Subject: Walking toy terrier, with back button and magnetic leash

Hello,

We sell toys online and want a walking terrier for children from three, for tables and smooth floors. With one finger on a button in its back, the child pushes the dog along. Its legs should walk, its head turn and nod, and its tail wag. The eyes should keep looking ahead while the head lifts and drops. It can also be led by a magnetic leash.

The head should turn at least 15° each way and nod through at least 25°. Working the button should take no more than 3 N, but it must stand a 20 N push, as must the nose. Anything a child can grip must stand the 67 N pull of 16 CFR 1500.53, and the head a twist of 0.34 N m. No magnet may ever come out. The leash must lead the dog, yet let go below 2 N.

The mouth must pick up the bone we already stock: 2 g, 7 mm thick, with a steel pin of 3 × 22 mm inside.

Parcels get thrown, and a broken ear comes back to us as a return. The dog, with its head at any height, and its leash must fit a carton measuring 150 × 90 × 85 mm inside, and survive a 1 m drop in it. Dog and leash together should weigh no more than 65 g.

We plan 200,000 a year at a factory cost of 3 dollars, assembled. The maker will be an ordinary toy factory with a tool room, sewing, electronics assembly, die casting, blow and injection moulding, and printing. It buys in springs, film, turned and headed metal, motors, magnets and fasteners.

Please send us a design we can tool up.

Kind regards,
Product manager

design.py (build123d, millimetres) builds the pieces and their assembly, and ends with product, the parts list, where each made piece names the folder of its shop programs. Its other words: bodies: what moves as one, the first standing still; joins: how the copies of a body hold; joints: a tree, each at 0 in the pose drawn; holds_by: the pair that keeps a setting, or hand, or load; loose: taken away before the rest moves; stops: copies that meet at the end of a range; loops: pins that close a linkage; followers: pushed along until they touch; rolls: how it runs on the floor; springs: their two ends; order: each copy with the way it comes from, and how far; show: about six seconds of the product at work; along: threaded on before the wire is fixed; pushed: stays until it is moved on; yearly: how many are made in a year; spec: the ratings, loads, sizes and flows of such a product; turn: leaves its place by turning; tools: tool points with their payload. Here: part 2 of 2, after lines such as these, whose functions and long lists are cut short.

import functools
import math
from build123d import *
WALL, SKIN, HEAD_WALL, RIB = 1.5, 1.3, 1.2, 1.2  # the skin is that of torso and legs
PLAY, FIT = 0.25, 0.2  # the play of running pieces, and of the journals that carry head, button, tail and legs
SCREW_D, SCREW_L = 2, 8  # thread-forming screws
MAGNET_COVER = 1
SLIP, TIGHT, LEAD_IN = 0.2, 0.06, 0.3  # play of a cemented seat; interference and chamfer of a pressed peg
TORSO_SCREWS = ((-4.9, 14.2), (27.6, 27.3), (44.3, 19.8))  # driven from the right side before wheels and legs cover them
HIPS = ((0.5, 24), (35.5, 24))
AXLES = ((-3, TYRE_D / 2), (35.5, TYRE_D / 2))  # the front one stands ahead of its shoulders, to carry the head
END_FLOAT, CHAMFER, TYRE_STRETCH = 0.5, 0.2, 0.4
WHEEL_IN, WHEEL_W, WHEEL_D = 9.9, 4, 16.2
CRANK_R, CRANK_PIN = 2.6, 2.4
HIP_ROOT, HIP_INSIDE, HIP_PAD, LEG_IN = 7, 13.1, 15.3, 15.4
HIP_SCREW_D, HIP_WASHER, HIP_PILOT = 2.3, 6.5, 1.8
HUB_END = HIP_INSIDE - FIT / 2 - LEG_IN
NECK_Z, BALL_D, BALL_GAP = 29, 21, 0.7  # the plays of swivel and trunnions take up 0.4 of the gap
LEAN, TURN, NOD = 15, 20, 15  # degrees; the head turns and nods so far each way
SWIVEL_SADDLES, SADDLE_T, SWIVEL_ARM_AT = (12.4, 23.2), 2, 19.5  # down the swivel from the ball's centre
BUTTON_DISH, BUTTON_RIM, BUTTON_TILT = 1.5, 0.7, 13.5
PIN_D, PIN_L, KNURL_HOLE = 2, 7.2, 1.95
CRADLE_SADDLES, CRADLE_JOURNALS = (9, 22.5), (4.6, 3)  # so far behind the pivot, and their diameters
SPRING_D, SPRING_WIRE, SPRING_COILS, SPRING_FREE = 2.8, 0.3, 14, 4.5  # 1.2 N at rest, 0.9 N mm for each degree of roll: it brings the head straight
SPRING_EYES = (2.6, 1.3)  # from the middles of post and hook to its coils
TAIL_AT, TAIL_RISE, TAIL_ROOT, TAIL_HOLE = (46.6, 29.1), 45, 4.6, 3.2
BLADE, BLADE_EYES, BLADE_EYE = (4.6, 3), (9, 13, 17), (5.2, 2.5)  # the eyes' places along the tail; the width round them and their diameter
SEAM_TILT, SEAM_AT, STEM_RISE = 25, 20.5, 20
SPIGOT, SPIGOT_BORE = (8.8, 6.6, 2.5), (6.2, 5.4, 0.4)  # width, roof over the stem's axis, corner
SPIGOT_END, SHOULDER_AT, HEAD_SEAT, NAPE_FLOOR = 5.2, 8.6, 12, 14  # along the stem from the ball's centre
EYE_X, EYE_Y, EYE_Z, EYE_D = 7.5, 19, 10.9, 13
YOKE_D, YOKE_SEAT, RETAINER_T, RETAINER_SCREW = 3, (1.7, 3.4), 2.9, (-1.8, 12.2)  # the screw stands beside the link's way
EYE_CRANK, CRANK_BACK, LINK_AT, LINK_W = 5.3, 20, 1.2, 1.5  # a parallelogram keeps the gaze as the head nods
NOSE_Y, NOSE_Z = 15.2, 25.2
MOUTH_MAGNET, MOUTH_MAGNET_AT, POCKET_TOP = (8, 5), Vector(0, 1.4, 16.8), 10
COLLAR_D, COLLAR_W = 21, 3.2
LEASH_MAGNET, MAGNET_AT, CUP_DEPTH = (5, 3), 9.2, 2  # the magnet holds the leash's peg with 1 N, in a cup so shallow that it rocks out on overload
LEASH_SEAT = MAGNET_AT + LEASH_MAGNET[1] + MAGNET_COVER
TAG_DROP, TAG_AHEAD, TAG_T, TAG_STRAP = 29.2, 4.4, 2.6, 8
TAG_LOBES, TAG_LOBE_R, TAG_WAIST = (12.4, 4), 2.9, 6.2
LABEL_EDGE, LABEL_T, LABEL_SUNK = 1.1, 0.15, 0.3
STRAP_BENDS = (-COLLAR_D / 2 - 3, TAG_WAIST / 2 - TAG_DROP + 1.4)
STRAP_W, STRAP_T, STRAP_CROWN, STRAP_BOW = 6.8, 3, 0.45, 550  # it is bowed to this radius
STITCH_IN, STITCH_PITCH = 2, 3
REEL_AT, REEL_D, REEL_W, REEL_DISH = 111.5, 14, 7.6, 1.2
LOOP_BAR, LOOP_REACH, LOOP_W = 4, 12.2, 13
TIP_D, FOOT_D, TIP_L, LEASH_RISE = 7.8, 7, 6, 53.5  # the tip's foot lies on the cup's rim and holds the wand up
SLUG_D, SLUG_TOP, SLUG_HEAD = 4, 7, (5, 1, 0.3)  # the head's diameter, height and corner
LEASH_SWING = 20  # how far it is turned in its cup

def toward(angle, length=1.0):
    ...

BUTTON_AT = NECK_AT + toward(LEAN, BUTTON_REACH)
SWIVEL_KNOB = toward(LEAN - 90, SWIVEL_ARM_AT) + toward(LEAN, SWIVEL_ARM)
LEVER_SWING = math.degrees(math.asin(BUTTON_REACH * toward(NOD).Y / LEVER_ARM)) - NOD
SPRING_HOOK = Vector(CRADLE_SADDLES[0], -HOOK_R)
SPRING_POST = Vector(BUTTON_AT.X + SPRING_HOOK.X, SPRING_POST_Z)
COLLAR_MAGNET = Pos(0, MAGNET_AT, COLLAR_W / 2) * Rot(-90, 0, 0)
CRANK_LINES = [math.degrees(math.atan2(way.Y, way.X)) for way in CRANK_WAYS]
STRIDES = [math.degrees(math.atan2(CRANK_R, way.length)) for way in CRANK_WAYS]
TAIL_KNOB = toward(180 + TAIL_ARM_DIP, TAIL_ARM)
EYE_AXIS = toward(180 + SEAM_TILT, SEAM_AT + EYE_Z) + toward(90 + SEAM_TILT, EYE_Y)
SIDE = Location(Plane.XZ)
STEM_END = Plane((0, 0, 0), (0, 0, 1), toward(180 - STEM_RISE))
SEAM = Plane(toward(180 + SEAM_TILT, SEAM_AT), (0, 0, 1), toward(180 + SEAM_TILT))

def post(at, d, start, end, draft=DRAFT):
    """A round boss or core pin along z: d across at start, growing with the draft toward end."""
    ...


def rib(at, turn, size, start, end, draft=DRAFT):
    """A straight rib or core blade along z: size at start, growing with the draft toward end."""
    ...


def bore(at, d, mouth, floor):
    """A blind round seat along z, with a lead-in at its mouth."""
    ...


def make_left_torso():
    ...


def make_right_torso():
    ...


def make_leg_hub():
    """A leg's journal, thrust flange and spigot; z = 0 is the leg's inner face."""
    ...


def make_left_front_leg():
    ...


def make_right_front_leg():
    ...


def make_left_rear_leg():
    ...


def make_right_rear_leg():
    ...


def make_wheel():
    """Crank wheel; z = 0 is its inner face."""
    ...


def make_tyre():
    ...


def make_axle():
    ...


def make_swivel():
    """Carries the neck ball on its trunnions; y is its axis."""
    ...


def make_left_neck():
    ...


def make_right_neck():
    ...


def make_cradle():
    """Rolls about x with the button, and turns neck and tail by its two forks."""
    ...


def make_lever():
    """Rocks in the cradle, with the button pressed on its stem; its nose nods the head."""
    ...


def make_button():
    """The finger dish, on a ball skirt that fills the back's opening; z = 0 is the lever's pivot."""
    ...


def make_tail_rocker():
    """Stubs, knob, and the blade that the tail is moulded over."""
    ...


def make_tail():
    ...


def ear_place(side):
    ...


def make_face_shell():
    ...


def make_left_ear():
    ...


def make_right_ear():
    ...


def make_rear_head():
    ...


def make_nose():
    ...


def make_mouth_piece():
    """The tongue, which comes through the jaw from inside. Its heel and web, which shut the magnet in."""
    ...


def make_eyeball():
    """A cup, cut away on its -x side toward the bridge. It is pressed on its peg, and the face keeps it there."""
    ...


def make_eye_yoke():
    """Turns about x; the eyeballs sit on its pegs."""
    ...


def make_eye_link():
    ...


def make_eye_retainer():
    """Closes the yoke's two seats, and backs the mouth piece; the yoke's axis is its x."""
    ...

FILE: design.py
def bone(inset=0.0):
    with BuildSketch() as outline:
        Rectangle(TAG_LOBES[0], TAG_WAIST - 2 * inset)
        with GridLocations(*TAG_LOBES, 2, 2):
            Circle(TAG_LOBE_R - inset * 0.8)
        fillet(outline.vertices().filter_by(lambda v: abs(v.X) < TAG_LOBES[0] / 2), 2)
        fillet(outline.vertices().filter_by(lambda v: abs(v.Y) < 0.1), 1.5)
    return outline.sketch


def leash_cup():
    """The cup for the leash's peg, and under it the hole of the pin that holds the magnet down in the mould."""
    seat = LEASH_SEAT - MAGNET_AT
    return (bore((0, 0), SLUG_D + FIT, seat + CUP_DEPTH, seat) + post((0, 0), 1.2, LEASH_MAGNET[1] - 0.2, seat + 0.2)).moved(COLLAR_MAGNET)


def make_collar():
    """Ring, strap and tag in one; z = 0 is its back, y is up."""
    middle = [(STRAP_BENDS[0] + 4.5, COLLAR_W / 2), (STRAP_BENDS[0], COLLAR_W / 2), (STRAP_BENDS[1], TAG_AHEAD + TAG_T / 2), (STRAP_BENDS[1] - 2.5, TAG_AHEAD + TAG_T / 2)]
    d, high = LEASH_MAGNET
    with BuildPart() as tag:
        with BuildSketch(Plane((0, -TAG_DROP, TAG_AHEAD))):
            add(bone())
        extrude(amount=TAG_T)
        fillet(tag.edges().group_by(Axis.Z)[0] + tag.edges().group_by(Axis.Z)[-1], 0.6)
        with BuildSketch(Plane((0, -TAG_DROP, TAG_AHEAD + TAG_T))):
            add(bone(LABEL_EDGE - 0.15))
        extrude(amount=-LABEL_SUNK, mode=Mode.SUBTRACT)
    with BuildPart() as collar:
        Cylinder(COLLAR_D / 2, COLLAR_W, align=(Align.CENTER, Align.CENTER, Align.MIN))
        fillet(collar.edges().filter_by(GeomType.CIRCLE), 1)
        add(plain_round(d + 2 * RIB, high + 2 * MAGNET_COVER + CUP_DEPTH).moved(COLLAR_MAGNET * Pos(0, 0, -MAGNET_COVER)))  # the boss for magnet and cup
        with BuildSketch(Plane.YZ):
            Polygon(*((y, z + 0.8) for y, z in middle), *((y, z - 0.8) for y, z in middle[::-1]), align=None)
        extrude(amount=TAG_STRAP / 2, both=True)
        add(tag.part)
        with BuildSketch() as key:
            Rectangle(SPIGOT[0] + SLIP, 2 * SPIGOT[1] + SLIP)
            fillet(key.vertices().group_by(Axis.Y)[-1], SPIGOT[2])
        extrude(amount=COLLAR_W, mode=Mode.SUBTRACT)
        add([make_leash_magnet().moved(COLLAR_MAGNET), leash_cup()], mode=Mode.SUBTRACT)
        for s in (-1, 1):  # left by the stepped blades that cradle the magnet's flank and carry its lower face in the mould
            add(rib((0, MAGNET_AT + 0.3), 0, (2.8, 3.2), COLLAR_W / 2 + s * (COLLAR_W / 2 + 0.1), COLLAR_W / 2 + s * d), mode=Mode.SUBTRACT)
    return collar.part


def make_name_label():
    with BuildPart() as label:
        extrude(bone(LABEL_EDGE), LABEL_T)
    return label.part


def make_leash_slug():
    """The steel peg in the leash's tip, which stands and turns in the collar's cup."""
    r, (head, high, corner) = SLUG_D / 2, SLUG_HEAD
    with BuildPart() as slug:
        with BuildSketch(Plane.XZ) as half:
            Polygon((0, 0), (r - LEAD_IN, 0), (r, LEAD_IN), (r, SLUG_TOP - high), (head / 2, SLUG_TOP - high), (head / 2, SLUG_TOP), (0, SLUG_TOP), align=None)
            fillet(half.vertices().group_by(Axis.X)[-1], corner)
        revolve(axis=Axis.Z)
    return slug.part


def make_leash():
    """A stiff wand with a dummy reel; it stands on its bent tip along y."""
    along = Location((0, TIP_L), LEASH_RISE)
    bow = math.degrees(math.asin(REEL_AT / 2 / STRAP_BOW))
    centre, per_mm = toward(90 - bow, STRAP_BOW), 2 * bow / REEL_AT
    stitches = int((REEL_AT - REEL_D) / STITCH_PITCH)
    with BuildPart() as wand:
        with BuildSketch(Plane((0, 0, 0), centre, toward(-bow))) as section:
            with BuildLine():
                edge, wide = STRAP_T / 2 - STRAP_CROWN, STRAP_W / 2
                ThreePointArc((edge, -wide), (STRAP_T / 2, 0), (edge, wide))
                Polyline((edge, -wide), (0, -wide), (0, wide), (edge, wide))
            make_face()
            fillet(section.vertices().group_by(Axis.X)[-1], 0.5)
            mirror(about=Plane.YZ)
        revolve(axis=Axis(centre, (0, 0, 1)), revolution_arc=(REEL_AT - REEL_D / 2 + 1) * per_mm)
        for side in (-1, 1):  # mock stitches, which run out toward the edges
            with BuildSketch(Plane.XY.offset(side * STITCH_IN)):
                for radius in (STRAP_BOW - STRAP_T / 2, STRAP_BOW + STRAP_T / 2):
                    with Locations(centre), PolarLocations(radius, stitches, 270 - bow + REEL_D / 2 * per_mm, stitches * STITCH_PITCH * per_mm):
                        Rectangle(0.6, 1.8)
            extrude(amount=side * 2, mode=Mode.SUBTRACT)
        with BuildSketch(Plane.XZ.shift_origin((REEL_AT, 0, 0))) as reel:
            with BuildLine():
                r, w = REEL_D / 2, REEL_W / 2
                Polyline((r, 0), (r - 0.15, w), (r - 1.4, w), (r - 2.4, w - REEL_DISH), (0, w - REEL_DISH), (0, 0), close=True)
            make_face()
            fillet(reel.vertices().group_by(Axis.Y)[-1], 0.7)
            mirror(about=Plane.XZ)
        revolve(axis=Axis((REEL_AT, 0, 0), (0, 0, 1)))
        with BuildLine() as loop:
            FilletPolyline((REEL_AT + 2.2, 4.6), (REEL_AT + LOOP_REACH, LOOP_W / 2), (REEL_AT + LOOP_REACH, -LOOP_W / 2), (REEL_AT + 2.2, -4.6), radius=LOOP_BAR)
        with BuildSketch(Plane(loop.line @ 0, z_dir=loop.line % 0)):
            Circle(LOOP_BAR / 2)
        sweep(path=loop.line)
    with BuildPart() as leash:
        add(wand.part.moved(along))
        with BuildSketch():
            with BuildLine():
                Polyline((0, TIP_L + TIP_D / 2), (0, CUP_DEPTH), (FOOT_D / 2, CUP_DEPTH), (TIP_D / 2, TIP_L))
                RadiusArc((TIP_D / 2, TIP_L), (0, TIP_L + TIP_D / 2), -TIP_D / 2)
            make_face()
        revolve(axis=Axis.Y)
        add(make_leash_slug().rotate(Axis.X, -90), mode=Mode.SUBTRACT)
    return leash.part


def pan_screw(d, head, high, washer=0.0):
    """A thread-forming screw whose pan head has a cross recess."""
    with BuildPart() as screw:
        with BuildSketch(Plane.XZ):
            Polygon((0, -SCREW_L), (d / 10, -SCREW_L), (d / 2, 0.8 * d - SCREW_L), (d / 2, 0), (head / 2, 0), (head / 2, 0.58 * high), (0.34 * head, high), (0, high), align=None)
            if washer:
                Rectangle(washer / 2, 0.7, align=(Align.MIN, Align.MIN))
        revolve(axis=Axis.Z)
        with Locations((0, 0, high)):
            Box(d, 0.5, 1.8, mode=Mode.SUBTRACT)
            Box(0.5, d, 1.8, mode=Mode.SUBTRACT)
    return screw.part


def make_screw():
    """TAPPING 2x8."""
    return pan_screw(SCREW_D, 3.8, 1.66)


def make_hip_screw():
    """PWB 2.3x8, with a washer head."""
    return pan_screw(HIP_SCREW_D, 4.4, 1.9, HIP_WASHER)


def plain_round(d, length):
    with BuildPart() as piece:
        Cylinder(d / 2, length, align=(Align.CENTER, Align.CENTER, Align.MIN))
        chamfer(piece.edges().filter_by(GeomType.CIRCLE), CHAMFER)
    return piece.part


def make_mouth_magnet():
    return plain_round(*MOUTH_MAGNET)


def make_leash_magnet():
    return plain_round(*LEASH_MAGNET)


def make_pin():
    return plain_round(PIN_D, PIN_L)


SWIVEL_WAY = (SIDE * Pos(toward(90 + LEAN))).position
HEAD = Pos(0, 0, NECK_Z) * Location((0, 0, 0), SWIVEL_WAY, TURN) * SIDE
FACE, NECK_END = HEAD * SEAM.location, HEAD * STEM_END.location
NECK_KNOB = (HEAD * Pos(SWIVEL_KNOB)).position
ROLL = math.degrees(math.atan2(NECK_KNOB.Y, BUTTON_AT.Y - NECK_KNOB.Z))
CRADLE = Pos(BUTTON_AT.X, 0, BUTTON_AT.Y) * Rot(ROLL, 0, 0) * SIDE
LEVER = CRADLE * Rot(0, 0, -BUTTON_TILT)
WAG = math.degrees(math.asin((BUTTON_AT.Y - TAIL_AT[1] - TAIL_KNOB.Y - 0.2) * math.tan(math.radians(ROLL)) / TAIL_KNOB.dot(toward(TAIL_RISE + 180))))
ROCKER = SIDE * Pos(*TAIL_AT) * Location((0, 0, 0), toward(TAIL_RISE + 90), -WAG)
YOKE = FACE * Pos(0, EYE_Y, EYE_Z) * Rot(-SEAM_TILT - CRANK_BACK, 0, 0)
LINK = HEAD * Pos(toward(90 - CRANK_BACK, EYE_CRANK) + (0, 0, LINK_AT)) * Rot(0, 0, math.degrees(math.atan2(EYE_AXIS.Y, EYE_AXIS.X)))
COLLAR = NECK_END * Pos(0, 0, HEAD_SEAT - COLLAR_W - 0.1)
LEASH = COLLAR * Pos(0, LEASH_SEAT, COLLAR_W / 2) * Rot(0, 90 - LEASH_SWING, 0)
SPRING_TOP, SPRING_FOOT = (CRADLE * Pos(SPRING_HOOK)).position, (SIDE * Pos(SPRING_POST)).position
SPRING_WAY = (SPRING_TOP - SPRING_FOOT).normalized()
SPRING_L = (SPRING_TOP - SPRING_FOOT).length - sum(SPRING_EYES)
CRANKS = [(rear, side, side if rear else -side) for rear in (0, 1) for side in (1, -1)]  # which pair, which side, and whether the paw is back


def make_centring_spring():
    with BuildPart() as spring:
        with BuildSketch():
            Circle(SPRING_D / 2)
            Circle(SPRING_D / 2 - SPRING_WIRE, mode=Mode.SUBTRACT)
        extrude(amount=SPRING_L)
    return spring.part


def wheel_place(rear, side, back):
    return SIDE * Pos(*AXLES[rear], side * WHEEL_IN) * Rot(0, 0, CRANK_LINES[rear] + 90 * back) * Rot(90 - 90 * side, 0, 0)


def leg_place(rear, side, back):
    return SIDE * Pos(*HIPS[rear], side * LEG_IN) * Rot(0, 0, STRIDES[rear] * back)


def hub_place(rear, side, back):
    return leg_place(rear, side, back) * Rot(90 - 90 * side, 0, 0)


if __name__ == "__main__":
    wheel, tyre, axle, hub, screw, hip_screw, eyeball = make_wheel(), make_tyre(), make_axle(), make_leg_hub(), make_screw(), make_hip_screw(), make_eyeball()
    assembly = Compound(children=[
        SIDE * make_left_torso(),  # Left torso-1
        SIDE * make_right_torso(),  # Right torso-1
        *[SIDE * Pos(*at, -WALL) * Rot(180, 0, 0) * screw for at in TORSO_SCREWS],  # Screw
        *[SIDE * Pos(*at) * Rot(0, 0, line + 90) * axle for at, line in zip(AXLES, CRANK_LINES)],  # Axle
        *[wheel_place(*crank) * wheel for crank in CRANKS],  # Wheel
        *[wheel_place(*crank) * Pos(0, 0, WHEEL_W / 2) * tyre for crank in CRANKS],  # Tyre
        *[hub_place(*crank) * hub for crank in CRANKS],  # Leg hub
        *[hub_place(*crank) * Pos(0, 0, HUB_END) * Rot(180, 0, 0) * hip_screw for crank in CRANKS],  # Hip screw
        leg_place(*CRANKS[0]) * make_left_front_leg(),  # Left front leg-1
        leg_place(*CRANKS[1]) * make_right_front_leg(),  # Right front leg-1
        leg_place(*CRANKS[2]) * make_left_rear_leg(),  # Left rear leg-1
        leg_place(*CRANKS[3]) * make_right_rear_leg(),  # Right rear leg-1
        CRADLE * make_cradle(),  # Cradle-1
        CRADLE * Pos(0, 0, -PIN_L / 2) * make_pin(),  # Pin-1
        LEVER * make_lever(),  # Lever-1
        LEVER * Rot(-90, 0, 0) * make_button(),  # Button-1
        Plane(SPRING_FOOT + SPRING_WAY * SPRING_EYES[0], z_dir=SPRING_WAY).location * make_centring_spring(),  # Centring spring-1
        ROCKER * make_tail_rocker(),  # Tail rocker-1
        ROCKER * make_tail(),  # Tail-1
        HEAD * Rot(0, 0, LEAN) * make_swivel(),  # Swivel-1
        HEAD * make_left_neck(),  # Left neck-1
        HEAD * make_right_neck(),  # Right neck-1
        FACE * make_rear_head(),  # Rear head-1
        FACE * make_face_shell(),  # Face shell-1
        FACE * ear_place(1) * make_left_ear(),  # Left ear-1
        FACE * ear_place(-1) * make_right_ear(),  # Right ear-1
        FACE * Pos(0, NOSE_Y, NOSE_Z) * make_nose(),  # Nose-1
        FACE * make_mouth_piece(),  # Mouth piece-1
        FACE * Pos(MOUTH_MAGNET_AT) * Rot(-90, 0, 0) * make_mouth_magnet(),  # Mouth magnet-1
        YOKE * make_eye_yoke(),  # Eye yoke-1
        *[YOKE * Rot(0, 0, turn) * Pos(EYE_X, 0) * eyeball for turn in (0, 180)],  # Eyeball
        LINK * make_eye_link(),  # Eye link-1
        FACE * Pos(0, EYE_Y, EYE_Z) * make_eye_retainer(),  # Eye retainer-1
        FACE * Pos(*RETAINER_SCREW, EYE_Z - RETAINER_T) * Rot(180, 0, 0) * screw,  # Screw-4
        COLLAR * make_collar(),  # Collar-1
        COLLAR * COLLAR_MAGNET * make_leash_magnet(),  # Leash magnet-1
        COLLAR * Pos(0, -TAG_DROP, TAG_AHEAD + TAG_T - LABEL_SUNK) * make_name_label(),  # Name label-1
        LEASH * make_leash(),  # Leash-1
        LEASH * Rot(-90, 0, 0) * make_leash_slug(),  # Leash slug-1
    ])


WHITE, TEAL, ACETAL = "#f1f0ee plastic", "#00a9a9 plastic", "acetal (POM)"
MOULDED = {"ABS": ["Left torso", "Right torso", "Left front leg", "Right front leg", "Left rear leg", "Right rear leg", "Leg hub", "Left neck", "Right neck",
                   "Rear head", "Face shell", "Nose", "Mouth piece", "Eyeball", "Button"],
           ACETAL: ["Wheel", "Cradle", "Lever", "Swivel", "Tail rocker", "Eye yoke", "Eye link", "Eye retainer"],
           "TPE": ["Tyre", "Tail", "Left ear", "Right ear"], "PVC": ["Collar"], "PP": ["Leash"]}
COLOURS = {"Nose": "black plastic", "Mouth piece": "#e9a09c plastic", "Eyeball": "#14307f plastic", "Collar": TEAL, "Leash": TEAL}
LEGS = ["left front", "right front", "left rear", "right rear"]
ACROSS, LEFT, RIGHT = [0, 1, 0], [0, -1, 0], [0, 1, 0]


def spot(place, *at):
    return list((place * Pos(*at) if at else place).position)


def way(place, *direction):
    return list((place * Pos(*direction)).position - place.position)


def put(*copies, come, travel):
    return {"put": list(copies), "from": come, "travel": travel}


product = {
    "name": "Walking toy terrier with back button and magnetic leash",
    "yearly": 200000,
    "pieces": {
        **{name: {"folder": name.lower().replace(" ", "_"), "material": material, "finish": COLOURS.get(name, WHITE)} for material, names in MOULDED.items() for name in names},
        "Name label": {"folder": "name_label", "material": "PET", "finish": "#d4ebe0 plastic"},
        **{name: {"folder": name.lower().replace(" ", "_"), "material": "cold-heading steel C10C", "finish": "zinc steel"} for name in ("Axle", "Pin", "Leash slug")},
        "Centring spring": {"folder": "centring_spring", "material": "stainless steel 304", "finish": "stainless steel"},
        "Screw": {"bought": f"TAPPING {SCREW_D}x{SCREW_L}"},
        "Hip screw": {"bought": f"washer-head thread-forming screw PWB {HIP_SCREW_D}x{SCREW_L}", "material": "steel", "finish": "zinc steel", "grams": 0.5,
                      "threads": [{"male": True, "d": HIP_SCREW_D, "pitch": -1, "from": [0, 0, 0], "to": [0, 0, -SCREW_L]}]},
        **{name: {"bought": f"MAGNET {d}x{high}"} for name, (d, high) in (("Mouth magnet", MOUTH_MAGNET), ("Leash magnet", LEASH_MAGNET))}},
    "bodies": {
        "torso": ["Left torso-1", "Right torso-1"],
        "front wheels": ["Axle-1", "Wheel-1", "Wheel-2", "Tyre-1", "Tyre-2"],
        "rear wheels": ["Axle-2", "Wheel-3", "Wheel-4", "Tyre-3", "Tyre-4"],
        **{f"{name} leg": [f"{name.capitalize()} leg-1", f"Leg hub-{k}", f"Hip screw-{k}"] for k, name in enumerate(LEGS, 1)},
        "cradle": ["Cradle-1", "Pin-1"],
        "button": ["Lever-1", "Button-1"],
        "tail": ["Tail rocker-1", "Tail-1"],
        "swivel": ["Swivel-1"],
        "head": ["Left neck-1", "Right neck-1", "Rear head-1", "Face shell-1", "Left ear-1", "Right ear-1", "Nose-1", "Mouth piece-1", "Mouth magnet-1", "Leash magnet-1",
                 "Eye retainer-1", "Screw-4", "Collar-1", "Name label-1"],
        "eyes": ["Eye yoke-1", "Eyeball-1", "Eyeball-2"],
        "eye link": ["Eye link-1"],
        "leash": ["Leash-1", "Leash slug-1"]},
    "joins": [
        *([f"Wheel-{k}", f"Axle-{(k + 1) // 2}", "press"] for k in (1, 2, 3, 4)),
        *([f"Tyre-{k}", f"Wheel-{k}", "press"] for k in (1, 2, 3, 4)),
        ["Pin-1", "Cradle-1", "press"], ["Button-1", "Lever-1", "press"], ["Tail-1", "Tail rocker-1", "overmould"],
        ["Eyeball-1", "Eye yoke-1", "press"], ["Eyeball-2", "Eye yoke-1", "press"],
        ["Nose-1", "Face shell-1", "glue"], ["Mouth magnet-1", "Face shell-1", "glue"], ["Mouth piece-1", "Face shell-1", "glue"], ["Rear head-1", "Face shell-1", "glue"],
        ["Left neck-1", "Right neck-1", "glue"], ["Left neck-1", "Rear head-1", "glue"], ["Right neck-1", "Rear head-1", "glue"],
        *([f"{name.capitalize()} leg-1", f"Leg hub-{k}", "glue"] for k, name in enumerate(LEGS, 1)),
        ["Name label-1", "Collar-1", "glue"],  # by its own adhesive
        ["Collar-1", "Leash magnet-1", "overmould"], ["Leash-1", "Leash slug-1", "overmould"]],  # the magnet is magnetised after moulding
    "joints": [  # A hand moves them all: the toy has no motor. Saddles and forks are greased.
        {"name": "front axle", "type": "hinge", "on": "torso", "moves": "front wheels", "at": spot(SIDE, *AXLES[0]), "axis": LEFT},
        {"name": "rear axle", "type": "hinge", "on": "torso", "moves": "rear wheels", "at": spot(SIDE, *AXLES[1]), "axis": LEFT},
        *({"name": f"{name} leg", "type": "hinge", "on": "torso", "moves": f"{name} leg", "at": spot(SIDE, *HIPS[rear], side * (HIP_INSIDE + HIP_PAD) / 2), "axis": LEFT,
           "range": [s * math.ceil(STRIDES[rear]) - STRIDES[rear] * back for s in (-1, 1)]} for name, (rear, side, back) in zip(LEGS, CRANKS)),
        {"name": "button roll", "type": "hinge", "on": "torso", "moves": "cradle", "at": spot(CRADLE, CRADLE_SADDLES[0], 0), "axis": [-1, 0, 0], "range": [0, 2 * ROLL], "holds_by": "hand"},
        {"name": "button pitch", "type": "hinge", "on": "cradle", "moves": "button", "at": spot(CRADLE), "axis": way(CRADLE, 0, 0, 1), "range": [0, 2 * LEVER_SWING]},
        {"name": "neck turn", "type": "hinge", "on": "torso", "moves": "swivel", "at": spot(HEAD, toward(LEAN - 90, SWIVEL_SADDLES[0])), "axis": list(-SWIVEL_WAY), "range": [0, 2 * TURN]},
        {"name": "neck nod", "type": "hinge", "on": "swivel", "moves": "head", "at": spot(HEAD), "axis": way(HEAD, 0, 0, -1), "range": [0, 2 * NOD], "holds_by": "hand"},
        {"name": "eyes", "type": "hinge", "on": "head", "moves": "eyes", "at": spot(YOKE), "axis": way(HEAD, 0, 0, 1), "range": [0, 2 * NOD]},
        {"name": "eye link", "type": "hinge", "on": "swivel", "moves": "eye link", "at": spot(LINK, 0, 0, LINK_W / 2), "axis": way(HEAD, 0, 0, -1), "range": [0, 2 * NOD]},
        {"name": "tail wag", "type": "hinge", "on": "torso", "moves": "tail", "at": spot(ROCKER), "axis": way(ROCKER, toward(TAIL_RISE + 90)), "range": [0, 2 * WAG]},
        {"name": "leash", "type": "turn-slide", "on": "head", "moves": "leash", "at": spot(LEASH, 0, CUP_DEPTH / 2), "axis": way(COLLAR, 0, 1, 0), "range": [0, 25], "loose": True}],
    "stops": [*({"joint": "neck nod", "at": end, "between": ["Swivel-1", "Left neck-1"]} for end in (0, 2 * NOD)),
              {"joint": "button roll", "at": 0, "between": ["Cradle-1", "Right torso-1"]}, {"joint": "button roll", "at": 2 * ROLL, "between": ["Cradle-1", "Left torso-1"]},
              {"joint": "neck turn", "at": 0, "between": ["Swivel-1", "Right torso-1"]}, {"joint": "neck turn", "at": 2 * TURN, "between": ["Swivel-1", "Left torso-1"]}],
    "loops": [
        *({"type": "slot", "between": [f"{name} leg", f"{name.split()[1]} wheels"], "at": spot(wheel_place(*crank), CRANK_R, 0, LEG_IN - WHEEL_IN + 1), "axis": ACROSS,
           "along": way(leg_place(*crank), toward(CRANK_LINES[crank[0]]))} for name, crank in zip(LEGS, CRANKS)),
        {"between": ["eye link", "eyes"], "at": spot(LINK, EYE_AXIS.length, 0, LINK_W / 2), "axis": way(HEAD, 0, 0, 1)}],
    "followers": [{"joint": "neck turn", "between": ["Swivel-1", "Cradle-1"], "pushed": True}, {"joint": "tail wag", "between": ["Tail rocker-1", "Cradle-1"], "pushed": True},
                  {"joint": "button pitch", "between": ["Lever-1", "Left neck-1", "Right neck-1"], "pushed": True}],
    "springs": [{"copy": "Centring spring-1", "from": ["torso", list(SPRING_FOOT)], "to": ["cradle", list(SPRING_TOP)]}],
    "rolls": {"along": [-1, 0, 0], "wheels": [["front axle", "Tyre-1", "Tyre-2"], ["rear axle", "Tyre-3", "Tyre-4"]]},
    # Lying under the chin, the set's bone (2 g, with a steel pin 3 x 22) is pulled with 0.024 N, with 0.08 N when the dog is tipped onto its tag, and held with 0.8 N
    "tools": [{"on": "Face shell-1", "at": spot(FACE, MOUTH_MAGNET_AT - (0, MAGNET_COVER)), "payload_kg": 0.002}],

    "order": [
        {"group": "eyes", "steps": [{"put": ["Eye yoke-1"]}, put("Eye link-1", come=way(YOKE, 1, 0, 0), travel=4), put("Eyeball-1", "Eyeball-2", come=way(YOKE, 0, 0, 1), travel=10)]},
        {"group": "nape", "steps": [{"put": ["Rear head-1"]}, put("Left ear-1", "Right ear-1", come=way(FACE, 0, 0, 1), travel=20)]},
        {"group": "collar", "steps": [{"put": ["Leash magnet-1"]}, put("Collar-1", come=way(COLLAR, 0, -1, 0), travel=8),
                                      put("Name label-1", come=way(COLLAR, 0, 0, 1), travel=8)]},
        {"group": "head", "steps": [
            {"put": ["Face shell-1"]}, put("Nose-1", come=way(FACE, 0, 0, 1), travel=12),
            *(put(copy, come=way(FACE, 0, 0, -1), travel=30) for copy in ("Mouth magnet-1", "Mouth piece-1", "@eyes")),
            put("Eye retainer-1", come=way(LINK, -1, 0, 0), travel=45), put("Screw-4", come=way(FACE, 0, 0, -1), travel=45),
            {"put": ["@nape"], "path": [way(FACE, 0, 0, -4), way(LINK, -45, 0, 0)]}, {"put": ["@collar"], "path": [way(COLLAR, 0, 0, -6.8), way(COLLAR, 0, 2, -0.5), way(COLLAR, 0, 0, -25)]},
            put("Left neck-1", come=way(HEAD, 0, 0, 1), travel=15), put("Swivel-1", come=way(HEAD, 0, 0, -1), travel=15), put("Right neck-1", come=way(HEAD, 0, 0, -1), travel=15)]},
        {"group": "rocker", "steps": [{"put": ["Cradle-1"]}, put("Lever-1", come=[-1, 0, 0], travel=10), put("Pin-1", come=way(CRADLE, 0, 0, 1), travel=8),
                                      put("Button-1", come=way(LEVER, 0, 1, 0), travel=8)]},
        {"group": "tail", "steps": [{"put": ["Tail rocker-1"]}, put("Tail-1", come=way(ROCKER, toward(TAIL_RISE)), travel=20)]},
        *({"group": f"{name} side", "steps": [{"put": [f"{name.capitalize()} torso-1"]}, put(f"Leg hub-{k}", f"Leg hub-{k + 2}", come=outside, travel=8),
                                              put(f"Hip screw-{k}", f"Hip screw-{k + 2}", come=inside, travel=25)]}
          for k, name, outside, inside in ((1, "left", LEFT, RIGHT), (2, "right", RIGHT, LEFT))),
        # The left side lies open in a nest, which also carries button and tail. Saddles, forks and the neck's channel get silicone grease.
        # Tail and head each come in tilted, enter their fork by the knob, and swing down into their saddles. The head is held until the right side is on.
        {"put": ["@left side"]}, put("@rocker", come=RIGHT, travel=30),
        put("Centring spring-1", come=RIGHT, travel=25),  # one eye drops over the post's dowel, and the other is lifted onto the cradle's hook
        {"put": ["@tail"], "turn": {"at": spot(ROCKER, TAIL_KNOB), "axis": way(ROCKER, toward(TAIL_RISE + 90)), "angle": 25}, "path": [[0, 1.5, -6], [0, 25, 0]]},
        {"put": ["@head"], "turn": {"at": list(NECK_KNOB), "axis": list(-SWIVEL_WAY), "angle": 25}, "path": [[-5, 0, 0], [0, 45, 0]]},
        put("@right side", come=RIGHT, travel=40), put("Screw-1", "Screw-2", "Screw-3", come=RIGHT, travel=22),
        put("Axle-1", "Axle-2", come=LEFT, travel=30),
        *(step for k in (1, 2, 3, 4) for step in ({"group": f"wheel {k}", "steps": [{"put": [f"Wheel-{k}"]}, put(f"Tyre-{k}", come=RIGHT if k % 2 else LEFT, travel=6)]},
                                                  put(f"@wheel {k}", come=LEFT if k % 2 else RIGHT, travel=10))),
        put("Left front leg-1", "Left rear leg-1", come=LEFT, travel=8), put("Right front leg-1", "Right rear leg-1", come=RIGHT, travel=8),
        {"group": "leash", "steps": [{"put": ["Leash slug-1"]}, put("Leash-1", come=way(LEASH, 0, 1, 0), travel=8)]},
        put("@leash", come=way(COLLAR, 0, 1, 0), travel=25)],
    "show": [{"move": {"roll": 170}, "seconds": 2.5, "steady": True}, {"move": {"neck nod": NOD}, "seconds": 0.6}, {"move": {"button roll": 2 * ROLL}, "seconds": 0.9},
             {"move": {"neck nod": 2 * NOD}, "seconds": 0.5}, {"move": {"neck nod": 0}, "seconds": 0.7}, {"move": {"button roll": 0}, "seconds": 0.9}],
    "spec": {"grams": 51,
             "loads": [{"on": "Button-1", "newtons": 20, "way": [0, 0, -1]}, {"on": "Nose-1", "newtons": 20, "way": [0, 0, -1]},  # a child's finger
                       {"joint": "neck turn", "newton_metres": 0.34},  # the twist test for toys, and the tension test of 16 CFR 1500.53
                       {"on": "Tail-1", "newtons": 67, "way": way(ROCKER, toward(TAIL_RISE)), "at": spot(ROCKER, toward(TAIL_RISE, BLADE_EYES[2] + 4))},
                       {"on": "Left ear-1", "newtons": 67, "way": way(FACE * ear_place(1), 0, 1, 0)},
                       {"on": "Left neck-1", "newtons": 67, "way": list(SWIVEL_WAY)}, {"on": "Left front leg-1", "newtons": 67, "way": LEFT}],
             "work": [{"drive": "button roll", "by": "finger", "out": "neck turn", "travel": 2 * TURN, "newtons": 3},
                      {"drive": "button roll", "by": "finger", "out": "tail wag", "travel": 2 * WAG - 1, "newtons": 0.2}]},
}
